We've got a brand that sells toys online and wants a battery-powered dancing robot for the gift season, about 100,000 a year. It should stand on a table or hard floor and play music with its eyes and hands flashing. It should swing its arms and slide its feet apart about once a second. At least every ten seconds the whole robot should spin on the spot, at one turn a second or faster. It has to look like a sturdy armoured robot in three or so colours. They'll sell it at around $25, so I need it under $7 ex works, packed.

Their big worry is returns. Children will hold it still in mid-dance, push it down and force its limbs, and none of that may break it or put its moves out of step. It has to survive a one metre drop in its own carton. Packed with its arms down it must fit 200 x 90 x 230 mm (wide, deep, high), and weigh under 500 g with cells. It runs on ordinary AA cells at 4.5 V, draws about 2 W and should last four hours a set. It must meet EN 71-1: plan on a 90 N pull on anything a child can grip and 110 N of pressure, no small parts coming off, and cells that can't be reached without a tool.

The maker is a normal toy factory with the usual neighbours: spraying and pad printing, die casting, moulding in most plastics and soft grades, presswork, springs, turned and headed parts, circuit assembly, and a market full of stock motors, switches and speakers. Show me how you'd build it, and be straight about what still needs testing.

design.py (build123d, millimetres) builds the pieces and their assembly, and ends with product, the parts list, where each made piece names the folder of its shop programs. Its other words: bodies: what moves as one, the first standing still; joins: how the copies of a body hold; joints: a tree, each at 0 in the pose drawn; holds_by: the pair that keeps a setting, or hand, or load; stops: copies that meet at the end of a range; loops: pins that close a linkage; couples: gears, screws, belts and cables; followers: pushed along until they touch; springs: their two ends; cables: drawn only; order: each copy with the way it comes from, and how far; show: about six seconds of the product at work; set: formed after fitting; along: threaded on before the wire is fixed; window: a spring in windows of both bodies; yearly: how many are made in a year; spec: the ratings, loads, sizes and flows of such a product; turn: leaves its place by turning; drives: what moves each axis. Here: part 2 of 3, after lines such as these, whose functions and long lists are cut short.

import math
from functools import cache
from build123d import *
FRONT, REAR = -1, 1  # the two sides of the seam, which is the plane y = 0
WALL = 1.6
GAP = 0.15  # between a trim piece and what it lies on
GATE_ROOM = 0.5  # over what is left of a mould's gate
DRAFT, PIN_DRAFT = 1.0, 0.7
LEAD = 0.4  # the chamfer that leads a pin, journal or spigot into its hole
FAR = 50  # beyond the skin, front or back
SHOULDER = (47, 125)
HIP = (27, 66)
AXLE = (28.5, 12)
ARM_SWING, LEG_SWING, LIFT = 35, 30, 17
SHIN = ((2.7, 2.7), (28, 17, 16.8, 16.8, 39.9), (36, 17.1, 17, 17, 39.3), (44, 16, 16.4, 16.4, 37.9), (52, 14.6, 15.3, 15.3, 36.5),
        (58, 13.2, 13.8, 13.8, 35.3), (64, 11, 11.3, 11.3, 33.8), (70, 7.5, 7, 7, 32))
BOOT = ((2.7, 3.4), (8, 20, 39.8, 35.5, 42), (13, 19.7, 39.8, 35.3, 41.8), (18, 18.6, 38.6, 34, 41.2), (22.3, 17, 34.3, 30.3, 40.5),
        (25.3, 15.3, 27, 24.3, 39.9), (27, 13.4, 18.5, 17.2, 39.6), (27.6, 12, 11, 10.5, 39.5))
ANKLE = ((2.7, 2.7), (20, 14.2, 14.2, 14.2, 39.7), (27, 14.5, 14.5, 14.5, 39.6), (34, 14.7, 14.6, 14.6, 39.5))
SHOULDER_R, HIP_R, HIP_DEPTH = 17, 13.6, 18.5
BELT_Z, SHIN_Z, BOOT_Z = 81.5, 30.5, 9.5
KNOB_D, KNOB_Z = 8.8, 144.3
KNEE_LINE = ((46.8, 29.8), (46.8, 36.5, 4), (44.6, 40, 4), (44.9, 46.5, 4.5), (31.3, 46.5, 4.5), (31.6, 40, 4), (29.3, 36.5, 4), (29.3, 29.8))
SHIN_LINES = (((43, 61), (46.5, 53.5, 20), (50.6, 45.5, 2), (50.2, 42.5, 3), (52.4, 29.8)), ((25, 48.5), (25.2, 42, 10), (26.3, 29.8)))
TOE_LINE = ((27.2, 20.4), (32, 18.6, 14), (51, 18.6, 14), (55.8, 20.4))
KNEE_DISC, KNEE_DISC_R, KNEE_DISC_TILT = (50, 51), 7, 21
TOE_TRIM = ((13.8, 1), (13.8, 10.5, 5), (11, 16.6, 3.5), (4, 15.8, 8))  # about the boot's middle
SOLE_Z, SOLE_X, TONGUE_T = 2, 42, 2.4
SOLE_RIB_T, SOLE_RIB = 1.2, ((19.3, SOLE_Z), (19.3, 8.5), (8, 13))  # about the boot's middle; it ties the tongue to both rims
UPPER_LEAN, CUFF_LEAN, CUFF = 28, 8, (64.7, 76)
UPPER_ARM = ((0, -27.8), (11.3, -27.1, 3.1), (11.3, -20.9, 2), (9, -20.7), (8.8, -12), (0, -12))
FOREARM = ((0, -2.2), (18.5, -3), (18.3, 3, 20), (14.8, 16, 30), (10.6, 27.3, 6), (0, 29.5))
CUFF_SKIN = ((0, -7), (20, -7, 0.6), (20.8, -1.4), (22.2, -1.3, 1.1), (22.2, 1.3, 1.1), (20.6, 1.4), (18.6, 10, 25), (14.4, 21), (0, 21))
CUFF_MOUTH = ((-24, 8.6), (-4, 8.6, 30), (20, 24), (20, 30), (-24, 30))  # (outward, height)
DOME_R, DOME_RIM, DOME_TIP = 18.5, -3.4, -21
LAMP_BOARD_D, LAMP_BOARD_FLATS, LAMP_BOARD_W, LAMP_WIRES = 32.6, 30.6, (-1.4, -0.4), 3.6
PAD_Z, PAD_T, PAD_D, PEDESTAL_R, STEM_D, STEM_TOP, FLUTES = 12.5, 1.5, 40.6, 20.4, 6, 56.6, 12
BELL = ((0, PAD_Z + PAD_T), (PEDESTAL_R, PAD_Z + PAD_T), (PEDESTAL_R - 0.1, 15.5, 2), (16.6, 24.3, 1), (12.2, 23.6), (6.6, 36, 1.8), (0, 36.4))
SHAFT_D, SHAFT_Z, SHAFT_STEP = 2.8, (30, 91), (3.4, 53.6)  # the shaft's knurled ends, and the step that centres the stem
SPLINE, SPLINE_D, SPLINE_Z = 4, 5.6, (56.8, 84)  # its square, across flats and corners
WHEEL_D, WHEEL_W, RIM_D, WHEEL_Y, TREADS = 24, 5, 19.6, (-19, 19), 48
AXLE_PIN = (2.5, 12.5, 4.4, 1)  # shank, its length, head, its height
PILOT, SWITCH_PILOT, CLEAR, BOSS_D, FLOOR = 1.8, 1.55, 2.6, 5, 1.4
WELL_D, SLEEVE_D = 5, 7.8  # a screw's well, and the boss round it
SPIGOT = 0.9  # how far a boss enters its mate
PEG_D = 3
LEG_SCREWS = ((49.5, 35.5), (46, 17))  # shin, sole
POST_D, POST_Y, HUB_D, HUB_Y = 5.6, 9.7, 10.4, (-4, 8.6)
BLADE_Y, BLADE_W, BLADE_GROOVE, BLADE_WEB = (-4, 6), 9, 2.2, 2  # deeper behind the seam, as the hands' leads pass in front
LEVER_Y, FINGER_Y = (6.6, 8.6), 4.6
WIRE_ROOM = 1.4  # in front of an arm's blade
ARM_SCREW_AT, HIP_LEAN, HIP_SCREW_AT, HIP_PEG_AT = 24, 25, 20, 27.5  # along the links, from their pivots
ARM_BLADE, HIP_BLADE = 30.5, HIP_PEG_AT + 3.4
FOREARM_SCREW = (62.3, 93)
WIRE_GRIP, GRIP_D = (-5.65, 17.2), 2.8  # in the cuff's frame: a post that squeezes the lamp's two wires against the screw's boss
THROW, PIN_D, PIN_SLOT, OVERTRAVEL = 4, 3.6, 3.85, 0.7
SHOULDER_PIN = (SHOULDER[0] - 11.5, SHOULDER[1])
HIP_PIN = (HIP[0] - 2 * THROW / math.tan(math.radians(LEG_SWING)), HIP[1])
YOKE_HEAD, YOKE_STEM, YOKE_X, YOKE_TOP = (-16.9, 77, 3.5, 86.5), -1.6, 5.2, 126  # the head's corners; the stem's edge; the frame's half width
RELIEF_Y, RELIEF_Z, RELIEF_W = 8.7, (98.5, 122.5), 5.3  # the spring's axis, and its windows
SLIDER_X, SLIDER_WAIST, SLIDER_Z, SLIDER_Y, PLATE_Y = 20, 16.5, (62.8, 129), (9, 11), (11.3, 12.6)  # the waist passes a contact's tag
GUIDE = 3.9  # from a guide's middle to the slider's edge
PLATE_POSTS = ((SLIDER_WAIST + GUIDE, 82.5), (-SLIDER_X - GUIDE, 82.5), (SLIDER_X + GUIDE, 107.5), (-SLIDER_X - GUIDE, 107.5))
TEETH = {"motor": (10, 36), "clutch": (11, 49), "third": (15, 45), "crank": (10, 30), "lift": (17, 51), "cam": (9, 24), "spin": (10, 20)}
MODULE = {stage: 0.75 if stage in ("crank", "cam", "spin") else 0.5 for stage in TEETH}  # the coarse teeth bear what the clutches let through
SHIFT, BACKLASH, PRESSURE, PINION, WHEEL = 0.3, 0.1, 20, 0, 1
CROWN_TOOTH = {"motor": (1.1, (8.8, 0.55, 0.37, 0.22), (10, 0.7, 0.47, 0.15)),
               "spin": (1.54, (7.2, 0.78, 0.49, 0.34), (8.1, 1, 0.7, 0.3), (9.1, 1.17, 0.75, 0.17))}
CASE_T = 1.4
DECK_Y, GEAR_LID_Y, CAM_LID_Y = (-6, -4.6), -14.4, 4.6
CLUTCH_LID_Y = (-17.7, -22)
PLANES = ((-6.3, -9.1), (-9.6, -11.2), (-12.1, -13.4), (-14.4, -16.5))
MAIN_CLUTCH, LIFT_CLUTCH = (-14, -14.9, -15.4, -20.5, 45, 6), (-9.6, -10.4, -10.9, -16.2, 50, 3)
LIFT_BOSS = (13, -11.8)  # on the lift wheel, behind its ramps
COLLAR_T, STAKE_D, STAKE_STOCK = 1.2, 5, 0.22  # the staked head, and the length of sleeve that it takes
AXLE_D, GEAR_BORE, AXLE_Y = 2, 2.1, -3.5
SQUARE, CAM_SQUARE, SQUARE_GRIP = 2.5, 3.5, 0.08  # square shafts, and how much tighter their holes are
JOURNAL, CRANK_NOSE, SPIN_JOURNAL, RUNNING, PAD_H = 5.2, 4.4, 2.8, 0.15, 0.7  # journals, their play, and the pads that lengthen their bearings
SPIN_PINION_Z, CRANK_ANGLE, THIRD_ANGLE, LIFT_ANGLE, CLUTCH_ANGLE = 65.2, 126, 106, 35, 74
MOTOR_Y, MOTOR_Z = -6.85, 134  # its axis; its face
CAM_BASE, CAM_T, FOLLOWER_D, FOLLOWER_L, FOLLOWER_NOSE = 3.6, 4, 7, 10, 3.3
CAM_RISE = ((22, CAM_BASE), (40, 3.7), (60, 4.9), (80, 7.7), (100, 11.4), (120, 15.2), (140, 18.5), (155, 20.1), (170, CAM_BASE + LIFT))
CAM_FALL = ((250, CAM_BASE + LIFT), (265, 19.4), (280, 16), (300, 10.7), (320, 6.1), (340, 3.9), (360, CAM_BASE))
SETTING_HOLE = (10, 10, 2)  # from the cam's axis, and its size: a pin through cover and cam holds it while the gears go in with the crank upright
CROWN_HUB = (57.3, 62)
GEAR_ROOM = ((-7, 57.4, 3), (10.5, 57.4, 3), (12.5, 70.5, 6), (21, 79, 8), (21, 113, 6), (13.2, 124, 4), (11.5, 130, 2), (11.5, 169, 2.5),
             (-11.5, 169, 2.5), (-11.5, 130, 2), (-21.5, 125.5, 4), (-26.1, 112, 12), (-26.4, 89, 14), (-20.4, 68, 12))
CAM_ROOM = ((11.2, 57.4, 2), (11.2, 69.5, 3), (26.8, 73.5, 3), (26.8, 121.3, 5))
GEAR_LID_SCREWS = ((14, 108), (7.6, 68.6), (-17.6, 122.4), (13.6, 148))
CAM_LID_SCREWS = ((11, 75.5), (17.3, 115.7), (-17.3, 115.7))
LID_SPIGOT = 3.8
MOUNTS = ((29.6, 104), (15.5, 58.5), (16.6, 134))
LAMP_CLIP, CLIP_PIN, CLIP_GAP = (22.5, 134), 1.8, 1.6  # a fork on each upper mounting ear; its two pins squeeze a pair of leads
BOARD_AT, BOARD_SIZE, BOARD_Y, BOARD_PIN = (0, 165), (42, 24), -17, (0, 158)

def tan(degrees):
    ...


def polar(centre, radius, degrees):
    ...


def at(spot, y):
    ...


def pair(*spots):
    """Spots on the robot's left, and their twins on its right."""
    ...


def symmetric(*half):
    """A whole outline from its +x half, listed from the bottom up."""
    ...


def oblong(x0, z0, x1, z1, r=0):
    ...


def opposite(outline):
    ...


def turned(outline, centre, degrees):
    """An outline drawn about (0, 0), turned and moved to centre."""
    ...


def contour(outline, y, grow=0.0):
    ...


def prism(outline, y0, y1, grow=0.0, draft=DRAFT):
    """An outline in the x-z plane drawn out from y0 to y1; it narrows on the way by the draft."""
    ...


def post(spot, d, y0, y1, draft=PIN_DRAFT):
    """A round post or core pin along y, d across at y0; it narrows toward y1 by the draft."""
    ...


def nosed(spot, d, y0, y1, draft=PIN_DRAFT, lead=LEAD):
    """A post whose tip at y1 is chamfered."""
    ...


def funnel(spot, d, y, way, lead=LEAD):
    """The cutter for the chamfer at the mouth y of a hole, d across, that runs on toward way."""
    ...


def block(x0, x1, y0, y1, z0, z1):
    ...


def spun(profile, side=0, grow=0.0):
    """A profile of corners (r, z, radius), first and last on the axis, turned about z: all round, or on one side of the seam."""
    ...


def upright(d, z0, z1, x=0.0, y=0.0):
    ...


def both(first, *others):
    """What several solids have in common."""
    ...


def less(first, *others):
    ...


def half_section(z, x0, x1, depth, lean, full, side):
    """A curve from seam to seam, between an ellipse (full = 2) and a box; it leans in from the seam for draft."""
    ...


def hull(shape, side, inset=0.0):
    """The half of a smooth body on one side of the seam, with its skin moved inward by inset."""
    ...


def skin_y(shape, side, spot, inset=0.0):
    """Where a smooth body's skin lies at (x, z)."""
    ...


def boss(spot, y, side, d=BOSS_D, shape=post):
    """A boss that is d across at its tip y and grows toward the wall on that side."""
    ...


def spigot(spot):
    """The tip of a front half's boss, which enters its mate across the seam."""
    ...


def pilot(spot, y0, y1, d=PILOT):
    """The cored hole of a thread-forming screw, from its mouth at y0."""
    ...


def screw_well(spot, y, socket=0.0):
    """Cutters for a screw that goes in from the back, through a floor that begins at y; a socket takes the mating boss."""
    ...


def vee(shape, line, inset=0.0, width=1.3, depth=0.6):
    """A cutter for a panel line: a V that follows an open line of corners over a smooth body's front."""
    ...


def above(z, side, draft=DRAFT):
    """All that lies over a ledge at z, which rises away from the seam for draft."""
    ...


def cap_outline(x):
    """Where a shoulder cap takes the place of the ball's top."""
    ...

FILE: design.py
def shoulder_cap():
    """The top of the left shoulder ball with its knob; a tab hangs on the pivot post."""
    x, z = SHOULDER
    with BuildPart() as cap:
        with Locations((x, 0, z)):
            Sphere(SHOULDER_R)
        add(spun(((0, 138), (KNOB_D / 2 + 0.2, 138), (KNOB_D / 2, KNOB_Z, 0.8), (2.8, KNOB_Z), (1.6, KNOB_Z + 1.1, 2),
                  (0, KNOB_Z + 1.1))).translate((x, 0, 0)))
        with Locations((x, 0, z)):
            Sphere(SHOULDER_R - WALL, mode=Mode.SUBTRACT)
        add(Solid.make_cone(2.9, 2.7, KNOB_Z - 1.3 - 135, Plane((x, 0, 135))), mode=Mode.SUBTRACT)
        add(prism(cap_outline(1), -FAR, FAR, -GAP, 0), mode=Mode.INTERSECT)
        with BuildSketch(Plane.XY.offset(z + 16)):
            with Locations((x, HUB_Y[0] - 1.05)):
                Rectangle(9.6, 1.9)
        tab = extrude(amount=-20.8, taper=0.5, mode=Mode.PRIVATE)
        add(both(tab, Solid.make_sphere(SHOULDER_R - WALL / 2, Plane((x, 0, z)))))
        add(post(SHOULDER, POST_D + 0.3, -8, 0, 0), mode=Mode.SUBTRACT)
    return cap.part


def mirrored(piece):
    """The right-hand twin of a left-hand piece."""
    with BuildPart() as twin:
        add(piece)
        mirror(about=Plane.YZ, mode=Mode.REPLACE)
    return twin.part


def make_left_shoulder_cap():
    return shoulder_cap()


def make_right_shoulder_cap():
    return mirrored(shoulder_cap())


# ---------------------------------------------------------------- arms

def on_upper_arm(shape):
    return shape.rotate(Axis.Y, -UPPER_LEAN).translate(at(SHOULDER, 0))


def on_cuff(shape):
    return shape.rotate(Axis.Y, -CUFF_LEAN).translate(at(CUFF, 0))


def along_link(pivot, lean, distance):
    return polar(pivot, distance, lean - 90)


def blade_slot(pivot, lean, length):
    """The room for a link's blade where it enters a limb."""
    return prism(turned(oblong(-BLADE_W / 2 - 0.1, -length, BLADE_W / 2 + 0.1, 0), pivot, lean), *BLADE_Y, draft=0)


def saddle(pivot, radius, side):
    """A limb's top is hollowed to this radius round its ball."""
    return boss(pivot, -side, side, 2 * radius)


def arm_forms(side, depth):
    with BuildPart() as form:
        add(less(on_upper_arm(spun(UPPER_ARM, side, -depth)), saddle(SHOULDER, SHOULDER_R + 0.4 + depth, side)))
        add(on_cuff(spun(FOREARM, side, -depth)))
    return form.part


def arm_notches(side):
    """The slot for the lever's blade, the notch for the cuff's key and, in front, the way for the lamp's wires."""
    notches = [blade_slot(SHOULDER, UPPER_LEAN, ARM_BLADE + 0.3), on_cuff(block(17.3, 22, -1.1, 1.1, -5, 9))]
    return notches + [prism(turned(oblong(-3.3, -20.6, 0, -10), SHOULDER, UPPER_LEAN), 0, BLADE_Y[0] - WIRE_ROOM, draft=0)] * (side == FRONT)


def arm_half(side):
    """One half of the left arm, from the shoulder ball to the wrist."""
    upper = along_link(SHOULDER, UPPER_LEAN, ARM_SCREW_AT)
    low, high = LAMP_BOARD_W
    with BuildPart() as room:
        add(arm_forms(side, WALL))
        add(on_cuff(spun(((0, -8), (30, -8), (30, high + 2), (0, high + 0.6)))), mode=Mode.SUBTRACT)
        # the ledge that holds the lamp board by its rim and its flats
        ledge, rim, flat = 14.8, LAMP_BOARD_D / 2 + 0.15, LAMP_BOARD_FLATS / 2 + 0.1
        seat = spun(((0, -5), (ledge, -5), (ledge, low - 0.2), (rim, low - 0.05), (rim, high + 0.05), (ledge, high + 0.2), (ledge, 3), (0, 3)), side)
        add(on_cuff(both(seat, block(-20, 20, -flat, flat, -6, 4))))
        add([boss(upper, BLADE_Y[side == REAR], side, SLEEVE_D if side == REAR else BOSS_D),
             boss(FOREARM_SCREW, -side, side, SLEEVE_D if side == REAR else BOSS_D)], mode=Mode.SUBTRACT)
        web = oblong(-0.5, -35, 0.5, -ARM_SCREW_AT)  # ties the two bosses together, and bears the blade's end
        add(prism(turned(web, SHOULDER, UPPER_LEAN), side * 20, BLADE_Y[side == REAR], 0.18, 0.55), mode=Mode.SUBTRACT)
        if side == FRONT:
            add(boss(turned((WIRE_GRIP,), CUFF, CUFF_LEAN)[0], -0.4, FRONT, GRIP_D), mode=Mode.SUBTRACT)
    with BuildPart() as half:
        add(arm_forms(side, 0))
        add(room.part, mode=Mode.SUBTRACT)
        add(arm_notches(side), mode=Mode.SUBTRACT)
        if side == FRONT:
            add(spigot(FOREARM_SCREW))
            add([pilot(upper, 0, -9.5), pilot(FOREARM_SCREW, SPIGOT, -12)], mode=Mode.SUBTRACT)
        else:
            add(screw_well(upper, BLADE_Y[1]) + screw_well(FOREARM_SCREW, SPIGOT, BOSS_D), mode=Mode.SUBTRACT)
    return half.part


def make_left_arm_front():
    return arm_half(FRONT)


def make_left_arm_rear():
    return arm_half(REAR)


def make_right_arm_front():
    return mirrored(arm_half(FRONT))


def make_right_arm_rear():
    return mirrored(arm_half(REAR))


def cuff_bore(grow=0.0):
    return spun(((0, -8), (DOME_R + 0.3, -8), *((r + GAP, *rest) for r, *rest in FOREARM[1:-1]), (0, 30)), grow=grow)


def make_cuff():
    """About its own axis, +x outward."""
    with BuildPart() as cuff:
        add(spun(CUFF_SKIN))
        pad = Face(contour(((19, 1), (21.3, 1), (20.5, 5.2), (19, 5.2)), 0))
        add([Solid.revolve(pad, arc, Axis.Z).rotate(Axis.Z, middle - arc / 2) for middle, arc in ((90, 62), (-90, 62), (0, 50), (180, 50))])
        add(cuff_bore().rotate(Axis.Z, 45), mode=Mode.SUBTRACT)
        add(prism(CUFF_MOUTH, -FAR, FAR, draft=0), mode=Mode.SUBTRACT)
        with BuildSketch(Plane.XY.offset(7)):  # key
            with Locations((18.3, 0)):
                Rectangle(1.7, 2)
        add(both(extrude(amount=-8, taper=PIN_DRAFT, mode=Mode.PRIVATE), spun(CUFF_SKIN, grow=-0.6)))
    return cuff.part


def dome_form(inset):
    return spun(((0, DOME_TIP), (12.5, DOME_TIP, 15), (DOME_R - 0.15, -10.5, 5), (DOME_R, DOME_RIM + 2 * inset), (0, DOME_RIM + 2 * inset)),
                grow=-inset)


def make_hand_dome():
    with BuildPart() as dome:
        add(dome_form(0))
        add(dome_form(1.4).rotate(Axis.Z, 30), mode=Mode.SUBTRACT)
        with Locations((0, 0, DOME_TIP - 1.2)):  # lenslets that scatter the light
            Sphere(3.6, arc_size1=25, align=None)
        with Locations((0, 0, DOME_TIP - 0.9)), PolarLocations(5.6, 6, 15):
            Sphere(3.6, arc_size1=33, align=None)
    return dome.part


def make_lamp_board():
    with BuildPart() as board:
        with BuildSketch():
            Circle(LAMP_BOARD_D / 2)
            Rectangle(2 * LAMP_BOARD_D, LAMP_BOARD_FLATS, mode=Mode.INTERSECT)
        extrude(amount=LAMP_BOARD_W[1] - LAMP_BOARD_W[0])
    return board.part


def pin_slot(middle, length, y0, y1):
    """The cutter for a level slot, length between its centres, that a pin enters at y0 over a chamfer."""
    def rim(y, r):
        ends = [Edge.make_three_point_arc(*(at(polar((middle[0] + way * length / 2, middle[1]), way * r, a), y) for a in (-90, 0, 90)))
                for way in (1, -1)]
        return Wire([ends[0], Edge.make_line(ends[0] @ 1, ends[1] @ 0), ends[1], Edge.make_line(ends[1] @ 1, ends[0] @ 0)])
    return Solid.make_loft([rim(y0, PIN_SLOT / 2 + 0.3), rim(y0 + math.copysign(0.3, y1 - y0), PIN_SLOT / 2), rim(y1, PIN_SLOT / 2)], ruled=True)


def link(pivot, lean, pin, length, holes, fork):
    """A hub on a pivot post, with a blade that the limb's halves clamp, and a fork round the slider's pin or a finger under it."""
    near, reach = pivot[0] - pin[0], math.hypot(pivot[0] - pin[0], 2 * THROW) + 1.6
    lever = lambda *corners: tuple((pivot[0] - inward, pivot[1] + up, *radius) for inward, up, *radius in corners)
    with BuildPart() as part:
        add([post(pivot, HUB_D, 0, y) for y in HUB_Y])
        add([prism(turned(oblong(-BLADE_W / 2, -length, BLADE_W / 2, 0, 2), pivot, lean), 0, y) for y in BLADE_Y])
        channel = turned(oblong(-BLADE_GROOVE / 2, 2.2 - length, BLADE_GROOVE / 2, -HUB_D / 2 - 0.3, 0.5), pivot, lean)
        add([prism(channel, BLADE_Y[side == REAR], side * BLADE_WEB / 2) for side in (FRONT, REAR)], mode=Mode.SUBTRACT)
        add([post(along_link(pivot, lean, distance), d, 2 * BLADE_Y[0], 2 * BLADE_Y[1], 0) for distance, d in holes], mode=Mode.SUBTRACT)
        if fork:
            add(prism(lever((0, -3), (9, -5.6, 3), (12, -5.6, 3), (reach, -4.2, 1), (reach, 4.2, 1), (12, 5.6, 3), (9, 5.6, 3), (0, 3)), *LEVER_Y,
                      draft=0))
            add(pin_slot((pin[0] - 4.6, pin[1]), 10, *LEVER_Y[::-1]), mode=Mode.SUBTRACT)
        else:  # the finger is shallower at the back, where it passes the armpit's wall
            face = -PIN_D / 2 - 0.01
            finger = lambda root, tip: lever((0, -3), (near - 0.5, root, 3), (reach, tip, 0.8), (reach, face, 0.5), (near - 1, face, 3), (0, 4))
            add(Solid.make_loft([contour(finger(-6.2, -5), FINGER_Y), contour(finger(-3.6, -3.3), LEVER_Y[1])], ruled=True))
        add([post(pivot, POST_D + 0.35, HUB_Y[0] - 1, HUB_Y[1] + 1), funnel(pivot, POST_D + 0.3, HUB_Y[0], REAR)], mode=Mode.SUBTRACT)
    return part.part


def make_left_shoulder_lever():
    return link(SHOULDER, UPPER_LEAN, SHOULDER_PIN, ARM_BLADE, [(ARM_SCREW_AT, CLEAR)], fork=False)


def make_right_shoulder_lever():
    return mirrored(make_left_shoulder_lever())


def make_left_hip_link():
    return link(HIP, HIP_LEAN, HIP_PIN, HIP_BLADE, [(HIP_SCREW_AT, CLEAR), (HIP_PEG_AT, PEG_D + 0.15)], fork=True)


def make_right_hip_link():
    return mirrored(make_left_hip_link())


# ---------------------------------------------------------------- legs

def knee_disc(side, inset):
    profile = ((0, -4), (KNEE_DISC_R + 0.3, -4), (KNEE_DISC_R, 4.2, 1.9), (0, 4.8))
    return spun(profile, side, -inset).rotate(Axis.Y, 90 - KNEE_DISC_TILT).translate(at(KNEE_DISC, 0))


def leg_forms(side, depth):
    with BuildPart() as form:
        add(both(hull(SHIN, side, depth), above(SHIN_Z + depth, side)))
        add(saddle(HIP, HIP_R + 0.5 + depth, side), mode=Mode.SUBTRACT)
        add(prism(((15, 42), (29, 54.5), (15, 70)), side * FAR, -side, depth + 0.45, 0.5), mode=Mode.SUBTRACT)  # clears the pelvis
        add(knee_disc(side, depth))
        add(hull(ANKLE, side, depth))
        add(hull(BOOT, side, depth))
    return form.part


def wheel_slot(y, x=0.0):
    """The way of a wheel through boot and sole, open toward the other foot."""
    r = WHEEL_D / 2 + 0.6
    return prism(((x, -2), (AXLE[0] + r, -2), (AXLE[0] + r, AXLE[1] + r, r), (x, AXLE[1] + r)), y - WHEEL_W / 2 - 0.6, y + WHEEL_W / 2 + 0.6, draft=0)


def axle_seat(side):
    """Where a wheel's hub meets the boss that holds its axle."""
    return WHEEL_Y[side == REAR] + side * (WHEEL_W / 2 + 0.7)


def leg_half(side):
    """One half of the left leg with its boot."""
    upper, locator = along_link(HIP, HIP_LEAN, HIP_SCREW_AT), along_link(HIP, HIP_LEAN, HIP_PEG_AT)
    shin_screw, sole_screw = LEG_SCREWS
    d = SLEEVE_D if side == REAR else BOSS_D
    with BuildPart() as room:
        add(leg_forms(side, WALL))
        add([boss(upper, BLADE_Y[side == REAR], side, d), boss(sole_screw, side * TONGUE_T / 2, side, d), boss(shin_screw, -side, side, d),
             boss(AXLE, axle_seat(side), side, 5.2)], mode=Mode.SUBTRACT)
        add(boss(locator, BLADE_Y[side == REAR], side, 5.4 if side == REAR else 3.9), mode=Mode.SUBTRACT)
        # two ribs make a box with the roof, which carries toe or heel and its axle past the wheel's slot
        add([prism(turned(oblong(0, across - 0.5, length, across + 0.5), sole_screw, angle), side * FAR, side * 7, 0.4, 0.55)
             for across, length, angle in ((0, 13, 90), (1.3, 18, 140))], mode=Mode.SUBTRACT)
        if side == FRONT:
            webs = (oblong(-0.5, -HIP_PEG_AT, 0.5, -HIP_R),
                    oblong(-5.5, -HIP_PEG_AT - 0.5, 5.5, 0.5 - HIP_PEG_AT))  # steady the link's bosses
            add([prism(turned(web, HIP, HIP_LEAN), -20, BLADE_Y[0] - 0.3, 0.18, 0.55) for web in webs], mode=Mode.SUBTRACT)
        else:  # a web ties the screw's sleeve to the wall and to the locator's boss
            add(prism(turned(oblong(-2, -HIP_PEG_AT, 2, -HIP_R), HIP, HIP_LEAN), 20, BLADE_Y[1] + 0.3, 0.3), mode=Mode.SUBTRACT)
    with BuildPart() as half:
        add(leg_forms(side, 0))
        if side == FRONT:
            add([vee(SHIN, line, width=0.8) for line in (KNEE_LINE, *SHIN_LINES)] + [vee(BOOT, TOE_LINE, width=0.8)], mode=Mode.SUBTRACT)
        add(room.part, mode=Mode.SUBTRACT)
        add(above(BOOT_Z, side, 0.5), mode=Mode.INTERSECT)
        add([blade_slot(HIP, HIP_LEAN, 17.5), wheel_slot(WHEEL_Y[side == REAR])], mode=Mode.SUBTRACT)
        add(post(AXLE, AXLE_PIN[0] - 0.04, axle_seat(side), axle_seat(side) + side * 6.4, 0), mode=Mode.SUBTRACT)
        if side == FRONT:
            add([spigot(shin_screw), nosed(locator, PEG_D + 0.1, BLADE_Y[0] - 0.5, BLADE_Y[1] + 2)])
            add([pilot(s, SPIGOT, skin_y(SHIN, FRONT, s, WALL + 0.5)) for s in (upper, shin_screw)] + [pilot(sole_screw, 0, -17)], mode=Mode.SUBTRACT)
        else:
            add(screw_well(upper, BLADE_Y[1]) + screw_well(sole_screw, TONGUE_T / 2) + screw_well(shin_screw, SPIGOT, BOSS_D)
                + [post(locator, PEG_D + 0.2, 0, 13.5), funnel(locator, PEG_D + 0.1, BLADE_Y[1], REAR)], mode=Mode.SUBTRACT)
    return half.part


def make_left_leg_front():
    return leg_half(FRONT)


def make_left_leg_rear():
    return leg_half(REAR)


def make_right_leg_front():
    return mirrored(leg_half(FRONT))


def make_right_leg_rear():
    return mirrored(leg_half(REAR))


def footprint(*levels):
    """The boot's outline on the ground, drawn up through levels (z, grow)."""
    _, half, front, rear, middle = BOOT[1]
    rings = [Wire([half_section(z, middle - half - grow, middle + half + grow, depth + grow, 0, full, side)
                   for side, depth, full in zip((FRONT, REAR), (front, rear), BOOT[0])]) for z, grow in levels]
    return Solid.make_loft(rings, ruled=True)


def gate_pocket(grow=0.0):
    """In the sole's rim, under the gates of both leg halves."""
    x = SOLE_X + BOOT[1][1]
    return block(x - 3, x + grow, -2 - grow, 2 + grow, BOOT_Z - 0.05 - GATE_ROOM - grow, BOOT_Z + 1)


def sole():
    """The left sole: a tray under the boot, with the toe trim and a tongue for the leg's lowest screw."""
    top = BOOT_Z - 0.05
    middle = lambda outline: tuple((SOLE_X + p[0], *p[1:]) for p in symmetric(*outline))
    with BuildPart() as trim:
        add(footprint((SOLE_Z + 0.6, 1.5), (top, 1.9), (18, 1.75)))
        add(footprint((0, -1), (top - 1, -1), (top - 0.5, 0.15), (19, 0.3)), mode=Mode.SUBTRACT)
        add(prism(middle(TOE_TRIM), -20, -FAR, draft=0), mode=Mode.INTERSECT)
        notches = [prism(middle(outline), -20, -FAR, draft=0) for outline in (((9.8, 1), (7.3, 7.2, 1)), ((4.6, 13, 1), (7.4, 18)))]
        add(less(Compound(notches), footprint((0, 0.5), (top - 1, 0.85), (top + 2, 1.2), (19, 1.25))), mode=Mode.SUBTRACT)
    with BuildPart() as part:
        add(footprint((SOLE_Z, -1.3), (SOLE_Z + 1.7, 0.4), (top, 0.7)))  # the bevel clears the floor when the legs are spread
        add(trim.part)
        add([footprint((SOLE_Z + WALL, -1.5), (top + 1, -1.3)), gate_pocket()], mode=Mode.SUBTRACT)
        add([block(0, AXLE[0] + WHEEL_D / 2 + 0.6, y - WHEEL_W / 2 - 0.6, y + WHEEL_W / 2 + 0.6, 0, 20) for y in WHEEL_Y], mode=Mode.SUBTRACT)
        with BuildSketch(Plane.XY.offset(LEG_SCREWS[1][1] + 3.6)):
            with Locations((LEG_SCREWS[1][0], 0)):
                Rectangle(8, TONGUE_T - 0.1)
        extrude(amount=SOLE_Z + 1 - LEG_SCREWS[1][1] - 3.6, taper=-0.5)
        with BuildSketch(Plane.XY.offset(SOLE_Z + 1)):
            with Locations((SOLE_X, 0)):
                Rectangle(2 * BOOT[1][1], SOLE_RIB_T)
        add(both(extrude(amount=SOLE_RIB[-1][1], taper=0.5, mode=Mode.PRIVATE), prism(middle(SOLE_RIB), -3, 3, draft=0)))
        add(post(LEG_SCREWS[1], CLEAR, -3, 3, 0), mode=Mode.SUBTRACT)
    return part.part


def make_left_sole():
    return sole()


def make_right_sole():
    return mirrored(sole())


def make_wheel():
    """About its own axis z: rim, web and hub."""
    with BuildPart() as wheel:
        with BuildSketch(Plane.XZ):
            w, r = WHEEL_W / 2, RIM_D / 2
            Polygon((1.35, -w - 0.5), (2.5, -w - 0.5), (2.6, -0.7), (r - 1.3, -0.7), (r - 1.2, -w), (r, -w), (r, w), (r - 1.2, w), (r - 1.3, 0.7),
                    (2.6, 0.7), (2.5, w + 0.5), (1.65, w + 0.5), (1.35, w + 0.2), align=None)
        revolve(axis=Axis.Z)
    return wheel.part


def make_tyre():
    with BuildPart() as tyre:
        with BuildSketch():
            Circle(WHEEL_D / 2)
            with PolarLocations(WHEEL_D / 2 + 0.05, TREADS, 180 / TREADS):
                Circle(0.45, mode=Mode.SUBTRACT)
            Circle(RIM_D / 2 - 0.15, mode=Mode.SUBTRACT)  # stretched over the rim
        extrude(amount=WHEEL_W / 2, both=True)
    return tyre.part


def make_wheel_axle():
    d, length, head, height = AXLE_PIN
    with BuildPart() as pin:
        add(spun(((0, -length), (d / 2 - 0.3, -length), (d / 2, 0.5 - length), (d / 2, 0, 0.2), (head / 2, 0, 0.2), (head / 2, height, 0.4),
                  (0, height))))
    return pin.part


# ---------------------------------------------------------------- pedestal

def spline(side, z0, z1):
    return block(-side / 2, side / 2, -side / 2, side / 2, z0, z1)


BELL_ROOM = ((0, 0), (PEDESTAL_R - 1.4, 0), (PEDESTAL_R - 1.7, 15.2), (15.5, 22.5), (11.2, 21.9), (5.5, 34.5), (2.95, 34.7),
             (2.8, SHAFT_Z[0] - WALL), (0, SHAFT_Z[0] - WALL))


def make_pedestal():
    with BuildPart() as room:
        add(spun(BELL_ROOM))
        add(less(Solid.make_cone(12.5, 12.7, 9, Plane((0, 0, PAD_Z + PAD_T))), Solid.make_cone(11.4, 11.25, 9, Plane((0, 0, PAD_Z + PAD_T)))),
            mode=Mode.SUBTRACT)  # backs the pad
    with BuildPart() as pedestal:
        add(spun(BELL))
        add(spun(((0, 35), (STEM_D / 2 + 0.15, 35), (STEM_D / 2 - 0.07, STEM_TOP, 0.4), (0, STEM_TOP))))
        flute = Solid.make_cylinder(0.55, 14, Plane((12, 0, 24.4), z_dir=(-5.6, 0, 12.4)))
        add([flute.rotate(Axis.Z, 360 * (k + 0.5) / FLUTES) for k in range(FLUTES)], mode=Mode.SUBTRACT)
        # the shaft's knurl cuts into the foot of a vented socket, at any angle, and its step centres the mouth
        grip, foot, mouth, step = SHAFT_D / 2 - 0.015, SHAFT_Z[0], SHAFT_STEP[0] / 2 + 0.01, SHAFT_STEP[1] - 0.3
        socket = ((0, 25), (0.85, 25), (0.9, foot), (grip, foot), (grip, foot + 9), (grip + 0.15, step - 0.3), (mouth, step),
                  (mouth + 0.04, STEM_TOP - 0.3), (mouth + 0.34, STEM_TOP), (0, STEM_TOP))
        add([room.part, spun(socket)], mode=Mode.SUBTRACT)
    return pedestal.part


def make_grip_pad():
    with BuildPart() as pad:
        with BuildSketch():
            Circle(PAD_D / 2)
        extrude(amount=PAD_T)
    return pad.part


def shaft_profile():
    """The pedestal's shaft as it would be without its flats."""
    (low, high), (z0, z1), r, step, corner = SHAFT_Z, SPLINE_Z, SHAFT_D / 2, SHAFT_STEP[0] / 2, SPLINE_D / 2
    return ((0, low), (r - 0.3, low), (r, low + 0.5), (r, SHAFT_STEP[1] - 0.3), (step, SHAFT_STEP[1]), (step, z0), (corner, z0), (corner, z1 - 1.4),
            (r, z1), (r, high - 0.5), (r - 0.3, high), (0, high))


def make_pedestal_shaft():
    with BuildPart() as shaft:
        add(spun(shaft_profile()))
        add(spline(SPLINE, *SHAFT_Z), mode=Mode.INTERSECT)
    return shaft.part


# ---------------------------------------------------------------- gear train

def centres(stage):
    return MODULE[stage] * sum(TEETH[stage]) / 2


def gear_r(stage, member, modules):
    """A gear's radius so many modules out from its shifted pitch circle."""
    return MODULE[stage] * (TEETH[stage][member] / 2 + (SHIFT, -SHIFT)[member] + modules)


SPIN_PINION = (0, SPIN_PINION_Z)
CRANK = polar(SPIN_PINION, centres("crank"), CRANK_ANGLE)
THIRD = polar(CRANK, centres("crank"), THIRD_ANGLE)
CLUTCH = polar(THIRD, centres("third"), CLUTCH_ANGLE)
FIRST = (0, CLUTCH[1] + math.sqrt(centres("clutch") ** 2 - CLUTCH[0] ** 2))
LIFT_GEAR = polar(CRANK, centres("lift"), LIFT_ANGLE)
CAM = (0, LIFT_GEAR[1] + math.sqrt(centres("cam") ** 2 - LIFT_GEAR[0] ** 2))
CRANK_PIN = (CRANK[0], CRANK[1] + THROW)
FOLLOWER_TOP = CAM[1] - CAM_BASE
AXLES = ((FIRST, 16), (CLUTCH, 20), (THIRD, 16), (LIFT_GEAR, 16))  # with their lengths


def crown_root(stage):
    """From a pinion's axis to the roots of the crown wheel that it drives."""
    return gear_r(stage, PINION, 1.2)


def crown_r(stage):
    return CROWN_TOOTH[stage][-1][0] + 0.1


def meshed(here, teeth, phase, there, others):
    """The angle of a tooth of the gear at there, when the gear at here has one at phase."""
    way = math.degrees(math.atan2(there[1] - here[1], there[0] - here[0]))
    return (way + 180 + 180 / others - (phase - way) * teeth / others) % (360 / others)


PHASE = {"crank": 0}
PHASE["spin"] = meshed(CRANK, TEETH["crank"][1], 0, SPIN_PINION, TEETH["spin"][0])
PHASE["third"] = meshed(CRANK, TEETH["crank"][1], 0, THIRD, TEETH["crank"][0])
PHASE["clutch"] = meshed(THIRD, TEETH["third"][1], PHASE["third"], CLUTCH, TEETH["third"][0])
PHASE["first"] = meshed(CLUTCH, TEETH["clutch"][1], PHASE["clutch"], FIRST, TEETH["clutch"][0])
PHASE["lift"] = meshed(CRANK, TEETH["lift"][0], 0, LIFT_GEAR, TEETH["lift"][1])
PHASE["cam"] = meshed(LIFT_GEAR, TEETH["cam"][0], PHASE["lift"], CAM, TEETH["cam"][1])
PHASE["motor"] = -90 - (PHASE["first"] - 90) * TEETH["motor"][1] / TEETH["motor"][0] + 180 / TEETH["motor"][0]
PHASE["crown"] = -90 + (PHASE["spin"] + 90) * TEETH["spin"][0] / TEETH["spin"][1] + 180 / TEETH["spin"][1]


def involute(angle):
    return math.tan(angle) - angle


def half_tooth(stage, member, r):
    """Half the angle that a tooth takes at radius r."""
    pitch_d = MODULE[stage] * TEETH[stage][member]
    thick = MODULE[stage] * (math.pi / 2 + 2 * (SHIFT, -SHIFT)[member] * tan(PRESSURE)) - BACKLASH / 2
    base = pitch_d / 2 * math.cos(math.radians(PRESSURE))
    return thick / pitch_d + involute(math.radians(PRESSURE)) - involute(math.acos(min(base / r, 1)))


def spur(stage, member, y0, y1, phase=0.0):
    """Involute teeth about the y axis, each flank one arc."""
    teeth, root, tip = TEETH[stage][member], gear_r(stage, member, -1.25), gear_r(stage, member, 0.95)
    flank = [(r, math.degrees(half_tooth(stage, member, r))) for r in (root, 0.45 * root + 0.55 * tip, tip)]
    rows = [[at(polar((0, 0), r, phase + 360 * k / teeth + way * a), y0) for r, a in flank[::-way]] for k in range(teeth) for way in (-1, 1)]
    edges = [edge for row, following in zip(rows, rows[1:] + rows[:1])
             for edge in (Edge.make_three_point_arc(*row), Edge.make_line(row[-1], following[0]))]
    return Solid.extrude(Face(Wire(edges)), (0, y1 - y0, 0))


def crown_teeth(stage):
    """Face teeth that stand on z = 0; they grow more pointed toward the rim, where the pinion meets them at a steeper angle."""
    (height, *rows), teeth = CROWN_TOOTH[stage], TEETH[stage][WHEEL]
    flanks = [(r, ((foot, -0.2), (foot, height / 6), (middle, height / 2), (tip, height))) for r, foot, middle, tip in rows]
    tooth = Solid.make_loft([Wire.make_polygon([(r, way * half, z) for way in (1, -1) for half, z in flank[::way]]) for r, flank in flanks], True)
    return [tooth.rotate(Axis.Z, 360 * k / teeth) for k in range(teeth)]


def hub(d, y0, y1):
    return post((0, 0), d, y0, y1, PIN_DRAFT if abs(y1 - y0) > 3 else 0)


def journal(d, y0, y1):
    return nosed((0, 0), d, y0, y1, 0, 0.3)


def bore(d, mouth):
    """The cutters for a hole through a gear, chamfered at its mouth toward the back."""
    return [post((0, 0), d, -30, 10, 0), funnel((0, 0), d, mouth, FRONT, 0.3)]


def square(y0, y1, side):
    return block(-side / 2, side / 2, y0, y1, -side / 2, side / 2)


def square_socket(mouth, floor, side):
    """The cutters for a square hole that is tight on a shaft of this side, with a countersink."""
    return [square(mouth, floor, side - SQUARE_GRIP), funnel((0, 0), side - SQUARE_GRIP, mouth, math.copysign(1, floor - mouth), 0.25 * side)]


END_PLAY, THRUST_PLAY = 0.2, 0.1
DECK_SEAT, LID_SEAT, LID_TOP = DECK_Y[0] - END_PLAY, GEAR_LID_Y + END_PLAY, GEAR_LID_Y - CASE_T
DECK_PAD, LID_PAD, CAM_PAD = DECK_Y[1] + PAD_H, LID_TOP - PAD_H, CAM_LID_Y - PAD_H
FIRST_DISC = (MOTOR_Y - crown_root("motor"), MOTOR_Y - crown_root("motor") - 1.1)
FIRST_END, SPIN_PINION_END, CRANK_PINION_END = CLUTCH_LID_Y[0] + GATE_ROOM, PLANES[0][1] - 0.7, PLANES[1][1] - 0.4
CRANK_SHAFT_Y, CRANK_BOSS_Y = (PLANES[1][1], LEVER_Y[0] + 0.8), 2.6


def make_motor_pinion():
    with BuildPart() as gear:
        add(spur("motor", PINION, 0, 5))
        add(bore(AXLE_D - 0.05, 5), mode=Mode.SUBTRACT)  # on the motor's knurled shaft
    return gear.part

def make_first_gear():
    """Crown wheel under the motor, with a long pinion. Its teeth push it forward, onto the gear cover's thrust boss."""
    root, back = FIRST_DISC
    with BuildPart() as gear:
        add([hub(2 * crown_r("motor"), root, back), hub(4, root - 0.5, DECK_SEAT), spur("clutch", PINION, root - 0.5, FIRST_END)])
        add([tooth.rotate(Axis.X, -90).translate((0, root, 0)) for tooth in crown_teeth("motor")])
        add(bore(GEAR_BORE, DECK_SEAT), mode=Mode.SUBTRACT)
    return gear.part


def ramps(clutch, grow=0.0):
    """A clutch's teeth."""
    _, foot, top, _, angle, count = clutch
    tip = 0.25 + grow
    root = tip + (foot - top + grow + 0.2) / tan(angle)
    section = Face(Wire.make_polygon([(2.7 - grow, y, z)
                                      for y, z in ((foot + 0.2, -root), (foot + 0.2, root), (top - grow, tip), (top - grow, -tip))]))
    return [Solid.extrude(section, (2 + 2 * grow, 0, 0)).rotate(Axis.Y, 360 * k / count) for k in range(count)]


def clutch_hub(clutch, staked):
    """Flange, ramps, and a sleeve for wheel, spring and collar. The sleeve's end is staked hot into the collar."""
    flange, foot, _, collar, *_ = clutch
    end = collar - COLLAR_T
    sleeve = [hub(4.1, foot, end), post((0, 0), STAKE_D, end, end + 0.7, 45)] if staked else [hub(4.1, foot, end - STAKE_STOCK)]
    return [hub(10, flange, foot), *sleeve, *ramps(clutch)]


def slip_wheel(stage, plane, clutch, *bosses):
    """A wheel that its spring holds on a clutch's ramps."""
    with BuildPart() as gear:
        add([spur(stage, WHEEL, *plane), *bosses])
        add([hub(10.5, plane[0], clutch[1]), *bore(4.3, clutch[1]), *ramps(clutch, 0.04)], mode=Mode.SUBTRACT)
    return gear.part


def make_clutch_pinion(staked=True):
    with BuildPart() as gear:
        add([spur("third", PINION, PLANES[2][0] + 0.3, MAIN_CLUTCH[0]), hub(4, MAIN_CLUTCH[0], DECK_SEAT)])
        add(clutch_hub(MAIN_CLUTCH, staked))
        add(bore(GEAR_BORE, DECK_SEAT), mode=Mode.SUBTRACT)
    return gear.part


def make_clutch_wheel():
    return slip_wheel("clutch", PLANES[3], MAIN_CLUTCH)


def make_clutch_collar():
    """Its spring lies against y = 0; the staked head fills the countersink."""
    with BuildPart() as collar:
        add(hub(6.6, 0, -COLLAR_T))
        add([*bore(4.05, 0), post((0, 0), STAKE_D + 0.02, -COLLAR_T, 0.7 - COLLAR_T, 45)], mode=Mode.SUBTRACT)
    return collar.part


def make_third_gear():
    with BuildPart() as gear:
        add([spur("crank", PINION, DECK_SEAT, PLANES[2][0]), spur("third", WHEEL, *PLANES[2]), hub(4.2, PLANES[2][1], LID_SEAT + 0.1)])
        add(bore(GEAR_BORE, DECK_SEAT), mode=Mode.SUBTRACT)
    return gear.part


def make_crank_gear():
    with BuildPart() as gear:
        add([spur("crank", WHEEL, *PLANES[0]), spur("lift", PINION, PLANES[0][1], CRANK_PINION_END)])
        add([hub(7.4, PLANES[0][0], DECK_SEAT), journal(JOURNAL, DECK_SEAT, DECK_PAD + 0.3), hub(6.2, CRANK_PINION_END, LID_SEAT),
             journal(CRANK_NOSE, LID_SEAT, LID_PAD - 0.3)])
        add([*square_socket(DECK_PAD + 0.3, CRANK_SHAFT_Y[0], SQUARE), hub(2, CRANK_SHAFT_Y[0] + 1, LID_PAD - 1)], mode=Mode.SUBTRACT)
    return gear.part


def make_lift_pinion(staked=True):
    with BuildPart() as gear:
        add(spur("cam", PINION, DECK_SEAT, LIFT_CLUTCH[0]))
        add(clutch_hub(LIFT_CLUTCH, staked))
        add(bore(GEAR_BORE, DECK_SEAT), mode=Mode.SUBTRACT)
    return gear.part


def make_lift_gear():
    return slip_wheel("lift", PLANES[1], LIFT_CLUTCH, hub(LIFT_BOSS[0], PLANES[1][1], LIFT_BOSS[1]))


def make_cam_gear():
    with BuildPart() as gear:
        add(spur("cam", WHEEL, *PLANES[0], PHASE["cam"]))
        add([square(*PLANES[0], CAM_SQUARE - SQUARE_GRIP), funnel((0, 0), CAM_SQUARE - SQUARE_GRIP, PLANES[0][0], FRONT)], mode=Mode.SUBTRACT)
    return gear.part


def make_spin_pinion():
    with BuildPart() as gear:
        add([spur("spin", PINION, DECK_SEAT, SPIN_PINION_END), journal(SPIN_JOURNAL, DECK_SEAT, DECK_Y[1] + 0.3), hub(4.6, SPIN_PINION_END, LID_SEAT),
             journal(SPIN_JOURNAL, LID_SEAT, LID_PAD - 0.3)])
    return gear.part


CROWN_Z, CROWN_R, CROWN_T, CROWN_JOURNAL = SPIN_PINION_Z - crown_root("spin"), crown_r("spin"), 1.5, 8


def make_spin_crown():
    """About the spin axis; the square shaft slides through it."""
    low, high = CROWN_HUB
    with BuildPart() as gear:
        add([upright(2 * CROWN_R, CROWN_Z - CROWN_T, CROWN_Z), upright(CROWN_JOURNAL, low, high)])
        add([tooth.translate((0, 0, CROWN_Z)) for tooth in crown_teeth("spin")])
        add([spline(SPLINE + RUNNING, low, high), Solid.make_cone(SPLINE / 2 + 0.6, SPLINE / 2, 0.6, Plane((0, 0, low)))], mode=Mode.SUBTRACT)
    return gear.part


def cam_outline(y):
    """Base circle, rise, dwell and fall; the follower lies under the axis."""
    spot = lambda degrees, r: at(polar((0, 0), r, -90 - degrees), y)
    flank = lambda rows: Edge.make_spline([spot(*row) for row in rows], [at(polar((0, 0), r, 180 - turn), 0) for turn, r in (rows[0], rows[-1])],
                                          parameters=[math.radians(turn) for turn, _ in rows], scale=False)
    rise, fall = flank(CAM_RISE), flank(CAM_FALL)
    return Wire([Edge.make_three_point_arc(fall @ 1, spot(CAM_RISE[0][0] / 2, CAM_BASE), rise @ 0), rise,
                 Edge.make_three_point_arc(rise @ 1, spot((CAM_RISE[-1][0] + CAM_FALL[0][0]) / 2, CAM_BASE + LIFT), fall @ 0), fall])


def make_cam():
    """A rim on a web, with two journals and a square for its gear."""
    rear_end, (front, tip) = CAM_LID_Y + CASE_T - 0.1, PLANES[0]
    track = cam_outline(0).offset_2d(-1.8)
    web = Face(Wire([Edge.make_spline([track @ (k / 18) for k in range(18)], periodic=True)]))
    pockets = [Solid.extrude(web.translate((0, side * 0.8, 0)), (0, side * CAM_T, 0)) for side in (FRONT, REAR)]
    with BuildPart() as cam:
        add(Solid.extrude(Face(cam_outline(-CAM_T / 2)), (0, CAM_T, 0)))
        add([less(pocket, hub(7, -5, 5)) for pocket in pockets], mode=Mode.SUBTRACT)
        add([hub(6.8, 0, DECK_PAD + END_PLAY), hub(6.8, 0, CAM_PAD - END_PLAY), journal(JOURNAL, 0, front), journal(JOURNAL, 0, rear_end)])
        add(both(square(front, tip, CAM_SQUARE), nosed((0, 0), JOURNAL, front, tip, 0, 1.05)))
        add([post((0, 0), 2.8, rear_end, DECK_Y[0] + 1), post(SETTING_HOLE[:2], SETTING_HOLE[2], -1, 1, 0)], mode=Mode.SUBTRACT)
    return cam.part


def make_follower():
    r, grip, foot, floor = FOLLOWER_D / 2, SHAFT_D / 2 - 0.025, -FOLLOWER_L, SHAFT_Z[1] - FOLLOWER_TOP
    with BuildPart() as follower:
        add(spun(((0, foot), (r, foot), (r - 0.12, 0, FOLLOWER_NOSE), (0, 0))))
        add(spun(((0, foot), (grip + LEAD, foot), (grip, foot + LEAD), (grip, floor), (0, floor))), mode=Mode.SUBTRACT)
    return follower.part


def make_crank():
    with BuildPart() as crank:
        add([hub(2 * THROW + PIN_D + 0.6, *LEVER_Y), hub(7.4, LEVER_Y[0], CAM_LID_Y + CASE_T + END_PLAY), journal(JOURNAL, LEVER_Y[0], CRANK_BOSS_Y)])
        add(nosed((0, THROW), PIN_D, LEVER_Y[1], SLIDER_Y[1] + 0.1, 0, 0.3))
        add(square_socket(CRANK_BOSS_Y, CRANK_SHAFT_Y[1], SQUARE), mode=Mode.SUBTRACT)
    return crank.part


def crank_shaft_profile():
    """The crank's shaft as it would be without its flats: both ends are pointed."""
    (low, high), corner = CRANK_SHAFT_Y, round(SQUARE * 0.69, 2)
    return (0, low), (1, low), (corner, low + 0.7), (corner, high - 0.7), (1, high), (0, high)


def make_crank_shaft():
    with BuildPart() as shaft:
        add(spun(crank_shaft_profile()).rotate(Axis.X, -90))
        add(square(*CRANK_SHAFT_Y, SQUARE), mode=Mode.INTERSECT)
    return shaft.part


SEAT_Y, YOKE_Y = SLIDER_Y[0] - END_PLAY, CAM_LID_Y + CASE_T + END_PLAY


def relief_window():
    return block(-RELIEF_W / 2, RELIEF_W / 2, 0, 20, *RELIEF_Z)


def make_yoke():
    """Its slotted head rides on the crank's pin, inside the slider; its frame runs between two rails under the slider."""
    (x0, z0, x1, z1), foot = YOKE_HEAD, RELIEF_Z[0] - 4
    frame = ((YOKE_STEM, z0, 1), (YOKE_X, z0, 1), (YOKE_X, YOKE_TOP, 1.5), (-YOKE_X, YOKE_TOP, 1.5), (-YOKE_X, foot, 1.5), (YOKE_STEM, foot - 3, 2))
    with BuildPart() as yoke:
        add([prism(frame, YOKE_Y, SEAT_Y, draft=0), prism(oblong(x0, z0, x1, z1, 1), SEAT_Y, SLIDER_Y[1], draft=0)])
        add([pin_slot(CRANK_PIN, 2 * THROW + 0.4, SEAT_Y, SLIDER_Y[1]), relief_window()], mode=Mode.SUBTRACT)
        add(prism(oblong(YOKE_STEM + 1.9, z0 + 2, x1 - 1.7, z1 - 2, 0.5), SLIDER_Y[1], YOKE_Y + 1.6), mode=Mode.SUBTRACT)  # cores out the joint
    return yoke.part


def make_slider():
    """Four pins work the levers of arms and legs; the yoke's head has room to travel a whole stroke either way."""
    (sx, sz), (low, high), (x0, z0, x1, z1), room = SHOULDER_PIN, SLIDER_Z, YOKE_HEAD, 2 * THROW + OVERTRAVEL
    arm = ((SLIDER_X, sz - 4.2, 3), (sx + 2.3, sz - 2.3, 2), (sx + 2.3, sz + 2.3, 2), (SLIDER_X, high, 3))
    with BuildPart() as slider:
        add(prism(((-SLIDER_X, low, 2.5), (SLIDER_WAIST, low, 2.5), (SLIDER_WAIST, 97, 2), (SLIDER_X, 100.5, 2), *symmetric(*arm)),
                  *SLIDER_Y, draft=0))
        add([prism(oblong(x0 - 0.3, z0 - room, x1 + 0.3, z1 + room, 1), *SLIDER_Y, draft=0), relief_window()], mode=Mode.SUBTRACT)
        add(block(-3.2, 3.2, 0, CROWN_R + 0.4, low, z0), mode=Mode.SUBTRACT)  # passes the spin crown
        add([nosed(s, PIN_D, SLIDER_Y[0], YOKE_Y, 0) for s in pair(SHOULDER_PIN, HIP_PIN)])
    return slider.part


def make_retaining_plate():
    """Lies over slider, yoke and spring; its four cups guide the slider."""
    (x0, z0), (x1, z1), edge, top = PLATE_POSTS[0], PLATE_POSTS[2], 4.3, RELIEF_Z[1] + 2
    outline = ((-x1 - edge, z0 - edge, 4), (x0 + edge, z0 - edge, 4), *symmetric((x1 + edge, z1 + edge, 3.5), (5, z1 + edge, 3), (5, top, 2)))
    with BuildPart() as plate:
        add(prism(outline, *PLATE_Y[::-1]))
        add([prism(oblong(x, z0 + 8, 2.1 * x, z1 - 3, 2), 0, 20, draft=0) for x in (8, -8)], mode=Mode.SUBTRACT)
        add([nosed(s, 2 * GUIDE - 0.35, PLATE_Y[0], SEAT_Y) for s in PLATE_POSTS])
        for s in PLATE_POSTS:
            add(screw_well(s, SEAT_Y), mode=Mode.SUBTRACT)
    return plate.part


# ---------------------------------------------------------------- gearbox case

MOTOR_W, MOTOR_T, MOTOR_L, MOTOR_TAG = 20, 15, 25, (5.5, MOTOR_Y - 5)  # 130 motor


def motor_pocket(grow, y0, y1):
    return prism(oblong(-MOTOR_W / 2 - 0.1, MOTOR_Z - 10.3, MOTOR_W / 2 + 0.1, MOTOR_Z + MOTOR_L + 2.6, 0.5), y0, y1, grow, 0.5)


def shaft_way():
    """The bores along the spin axis: the crown wheel's journal and room, and the follower's guide."""
    return [upright(CROWN_JOURNAL + 0.25, 50, CROWN_Z), upright(2 * CROWN_R + 1, CROWN_Z - CROWN_T - 0.05, CROWN_HUB[1] + 0.3),
            upright(FOLLOWER_D + 0.3, CROWN_Z, FOLLOWER_TOP - 1)]


def cam_chamber(y):
    """The room behind the deck from the seam to y, with the follower's guide and the floor of the crown wheel standing in it."""
    side = int(math.copysign(1, y))
    with BuildPart() as room:
        add(prism(symmetric(*CAM_ROOM), -side * 0.5, y, -CASE_T, 0.5))
        add(prism(oblong(-12, 50, 12, CROWN_Z - CROWN_T - 0.1), 1.5 * y, -side, 0.05, PIN_DRAFT), mode=Mode.SUBTRACT)
        add(less(prism(oblong(-4.9, CROWN_HUB[1] + 5.5, 4.9, FOLLOWER_TOP - 2), 2 * y, -side, 0.1, 0.5),
                 post(CAM, 2 * (CAM_BASE + LIFT) + 1, -CAM_T / 2 - 0.4, CAM_T / 2 + 0.4, 0)), mode=Mode.SUBTRACT)
    return room.part


def make_gearbox_case():
    """A deck with the gear chamber and the motor's cradle in front, and half of the cam chamber behind."""
    back = MOTOR_Y + MOTOR_T / 2 + 0.05
    with BuildPart() as case:
        add(prism(GEAR_ROOM, DECK_Y[1], GEAR_LID_Y, 0.1, 0.5))
        add([prism(symmetric(*CAM_ROOM), DECK_Y[0], 0, 0.05, 0.5), motor_pocket(CASE_T, DECK_Y[0], back + CASE_T)])
        add([prism(oblong(s[0] - 3.2 * math.copysign(1, s[0]) * 2.4, s[1] - 3.2, s[0] + math.copysign(3.2, s[0]), s[1] + 3.2, 3), *DECK_Y, draft=0)
             for s in pair(*MOUNTS)])
        x, z = LAMP_CLIP  # a fork grips each hand's two leads
        lug = oblong(MOUNTS[2][0], z - 1.8, x + 3, z + 1.8, 1.5)
        add([prism(outline, *DECK_Y, draft=0) for outline in (lug, opposite(lug))])
        add([nosed(s, CLIP_PIN, DECK_Y[1], DECK_Y[1] + 3, 0) for way in (1, -1) for s in pair((x + way * (CLIP_GAP + CLIP_PIN) / 2, z))])
        add([prism(GEAR_ROOM, GEAR_LID_Y - 0.1, DECK_Y[0], -CASE_T + 0.1, 0.5), cam_chamber(DECK_Y[1])], mode=Mode.SUBTRACT)
        add(motor_pocket(0.13, GEAR_LID_Y - 0.1, back), mode=Mode.SUBTRACT)
        for z, d in ((MOTOR_Z - 1.45, 6.3), (MOTOR_Z + MOTOR_L + 0.25, 10.2)):  # cradle ribs for the motor's two bosses
            rib = prism(oblong(-10.6, z, 10.6, z + 1.2), back + 0.5, MOTOR_Y - 1.5, 0.05, 0.5)
            add(less(rib, upright(d, z - 1, z + 2, 0, MOTOR_Y), block(-d / 2, d / 2, MOTOR_Y, -20, z - 1, z + 2)))
        add([post(s, BOSS_D + 0.15, DECK_Y[1], GEAR_LID_Y) for s in GEAR_LID_SCREWS]
            + [post(s, BOSS_D + 0.15, DECK_Y[0], CAM_LID_Y) for s in CAM_LID_SCREWS])
        add([nosed(s, LID_SPIGOT, GEAR_LID_Y + 1, GEAR_LID_Y - SPIGOT, 0, 0.3) for s in GEAR_LID_SCREWS[1:3]]
            + [nosed(s, LID_SPIGOT, CAM_LID_Y - 1, CAM_LID_Y + SPIGOT, 0, 0.3) for s in CAM_LID_SCREWS[::2]])
        add([post(s, 4.2, DECK_Y[0], AXLE_Y + 1, 0) for s, _ in AXLES] + [post(s, 8.4, DECK_Y[0], DECK_PAD, 0) for s in (CRANK, CAM)])
        add([prism(oblong(x - 1.2, 166, x + 1.2, 171), GEAR_LID_Y - 0.1, MOTOR_TAG[1] + 1.2) for x, _ in pair(MOTOR_TAG)],
            mode=Mode.SUBTRACT)  # the motor's leads come out here
        add(shaft_way(), mode=Mode.SUBTRACT)
        for s, _ in AXLES:
            add([post(s, AXLE_D - 0.03, -7, AXLE_Y, 0), funnel(s, AXLE_D - 0.03, DECK_Y[0], REAR, 0.3)], mode=Mode.SUBTRACT)
        for s, d, mouth, way in ((CRANK, JOURNAL, DECK_Y[0], REAR), (CAM, JOURNAL, DECK_PAD, FRONT), (SPIN_PINION, SPIN_JOURNAL, DECK_Y[0], REAR)):
            add([post(s, d + RUNNING, -7, DECK_PAD, 0), funnel(s, d + RUNNING, mouth, way, 0.3)], mode=Mode.SUBTRACT)
        add([pilot(s, GEAR_LID_Y - SPIGOT, DECK_Y[0]) for s in GEAR_LID_SCREWS] + [pilot(s, CAM_LID_Y + SPIGOT, DECK_Y[1]) for s in CAM_LID_SCREWS]
            + [post(s, CLEAR, -7, -4, 0) for s in pair(*MOUNTS)], mode=Mode.SUBTRACT)
    return case.part


def clutch_hood(depth):
    """The raised parts of the gear cover over the clutches and the first pinion, depth under its outside."""
    low, high = CLUTCH_LID_Y
    r = gear_r("clutch", WHEEL, 0.95) + 0.45 + CASE_T - depth
    start = GEAR_LID_Y + (depth > 0)
    return [post(CLUTCH, 2 * r, start, low - CASE_T + depth), *(post(s, 2 * (4.2 + CASE_T - depth), start, low - CASE_T + depth)
            for s in (FIRST, LIFT_GEAR)), post(CLUTCH, 2 * (4 + CASE_T - depth), low + 0.5, high - CASE_T + depth)]


def lid_socket(spot, y, way):
    """The cutters for a spigot's socket in a cover whose inner face is y."""
    return [post(spot, LID_SPIGOT + GAP, y, y + way * (SPIGOT + 0.05), 0), funnel(spot, LID_SPIGOT + GAP, y, way, 0.3)]


AXLE_MOUTHS = (FIRST_END - THRUST_PLAY, CLUTCH_LID_Y[1], GEAR_LID_Y, CLUTCH_LID_Y[0])  # where each axle enters the gear cover
LID_JOURNALS = ((CRANK, CRANK_NOSE), (SPIN_PINION, SPIN_JOURNAL))
LID_SCREW_PAD = 0.4  # under every screw's head on both covers


def make_gear_cover():
    with BuildPart() as cover:
        add([prism(GEAR_ROOM, GEAR_LID_Y, LID_TOP, draft=25), *clutch_hood(0)])  # the bevel clears the waist
        add(block(19, GEAR_ROOM[3][0], GEAR_LID_Y, LID_TOP, CAM[1] - 2.5, CAM[1] + 2.5))  # a square land for the gate
        add([post(s, BOSS_D + 1, GEAR_LID_Y, LID_TOP - LID_SCREW_PAD, 0) for s in GEAR_LID_SCREWS]
            + [post(s, 4.8, mouth, AXLE_Y - length - 1.1) for (s, length), mouth in zip(AXLES, AXLE_MOUTHS)]
            + [post(s, d + 3, LID_TOP, LID_PAD, 0) for s, d in LID_JOURNALS])
        add(clutch_hood(CASE_T), mode=Mode.SUBTRACT)
        # the first gear's thrust boss, and a pad behind its rim where the motor's pinion meshes
        add([post(FIRST, 4.4, CLUTCH_LID_Y[0], AXLE_MOUTHS[0], 0),
             post((0, FIRST[1] + crown_r("motor") - 1.2), 2.4, GEAR_LID_Y, FIRST_DISC[1] - THRUST_PLAY - 0.1)])
        # the main board's boss, pin and two rests
        add([post(BOARD_AT, BOSS_D, BOARD_Y, -9.4), post(BOARD_PIN, 4, LID_TOP + 0.5, BOARD_Y, 0), nosed(BOARD_PIN, 1.9, LID_TOP, BOARD_Y - 2.2, 0)])
        add([post(s, 2.4, LID_TOP + 0.5, BOARD_Y, 0) for s in pair((9.5, BOARD_AT[1] + 1))])
        for (s, length), mouth in zip(AXLES, AXLE_MOUTHS):
            add([post(s, AXLE_D + 0.15, mouth, AXLE_Y - length - 0.2, 0), funnel(s, AXLE_D + 0.15, mouth, FRONT)], mode=Mode.SUBTRACT)
        for s, d in LID_JOURNALS:
            add([post(s, d + RUNNING, GEAR_LID_Y, LID_PAD, 0), funnel(s, d + RUNNING, GEAR_LID_Y, FRONT)], mode=Mode.SUBTRACT)
        add([post(s, CLEAR, -13, -17, 0) for s in GEAR_LID_SCREWS] + [pilot(BOARD_AT, BOARD_Y, -9)], mode=Mode.SUBTRACT)
        for s in GEAR_LID_SCREWS[1:3]:
            add(lid_socket(s, GEAR_LID_Y, FRONT), mode=Mode.SUBTRACT)
    return cover.part


def make_cam_cover():
    top = CAM_LID_Y + CASE_T
    with BuildPart() as cover:
        add(prism(symmetric(*CAM_ROOM), 0, top, 0, 0.5))
        add(cam_chamber(CAM_LID_Y), mode=Mode.SUBTRACT)
        add([post(s, BOSS_D, top - 0.5, y) for s in PLATE_POSTS for y in (SEAT_Y, 0.4)])
        add([post(CRANK, 8.4, top, CRANK_BOSS_Y, 0), post(CAM, 8.4, top, CAM_PAD, 0)]
            + [post(s, BOSS_D, top, top + LID_SCREW_PAD, 0) for s in CAM_LID_SCREWS])
        # rails under the slider; the inner two guide the yoke
        add([prism(oblong(x - 0.6, 88, x + 0.6, end), top - 0.5, SEAT_Y, draft=0) for x, end in pair((15, 111), (YOKE_X + GAP + 0.6, 120))])
        add(shaft_way(), mode=Mode.SUBTRACT)
        for s, mouth, way in ((CRANK, top, FRONT), (CAM, CAM_PAD, REAR)):
            add([post(s, JOURNAL + RUNNING, 2, 7, 0), funnel(s, JOURNAL + RUNNING, mouth, way, 0.3)], mode=Mode.SUBTRACT)
        add([pilot(s, SEAT_Y, 1.3) for s in PLATE_POSTS] + [post(s, CLEAR, 2, 7, 0) for s in CAM_LID_SCREWS]
            + [post((SETTING_HOLE[0], CAM[1] + SETTING_HOLE[1]), SETTING_HOLE[2], 2, 7, 0)], mode=Mode.SUBTRACT)
        for s in CAM_LID_SCREWS[::2]:
            add(lid_socket(s, CAM_LID_Y, REAR), mode=Mode.SUBTRACT)
    return cover.part


# Coil springs: wire, outside, active coils, free length, fitted length
RETURN_SPRING = (0.4, 6.7, 10, 28, FOLLOWER_TOP - FOLLOWER_L - CROWN_HUB[1])
CLUTCH_SPRING = (0.5, 6, 3, 7.6, PLANES[3][1] - MAIN_CLUTCH[3])
LIFT_SPRING = (0.6, 6, 3, 8.2, LIFT_BOSS[1] - LIFT_CLUTCH[3])
RELIEF_SPRING = (0.7, 5, 17, 29.5, RELIEF_Z[1] - RELIEF_Z[0])
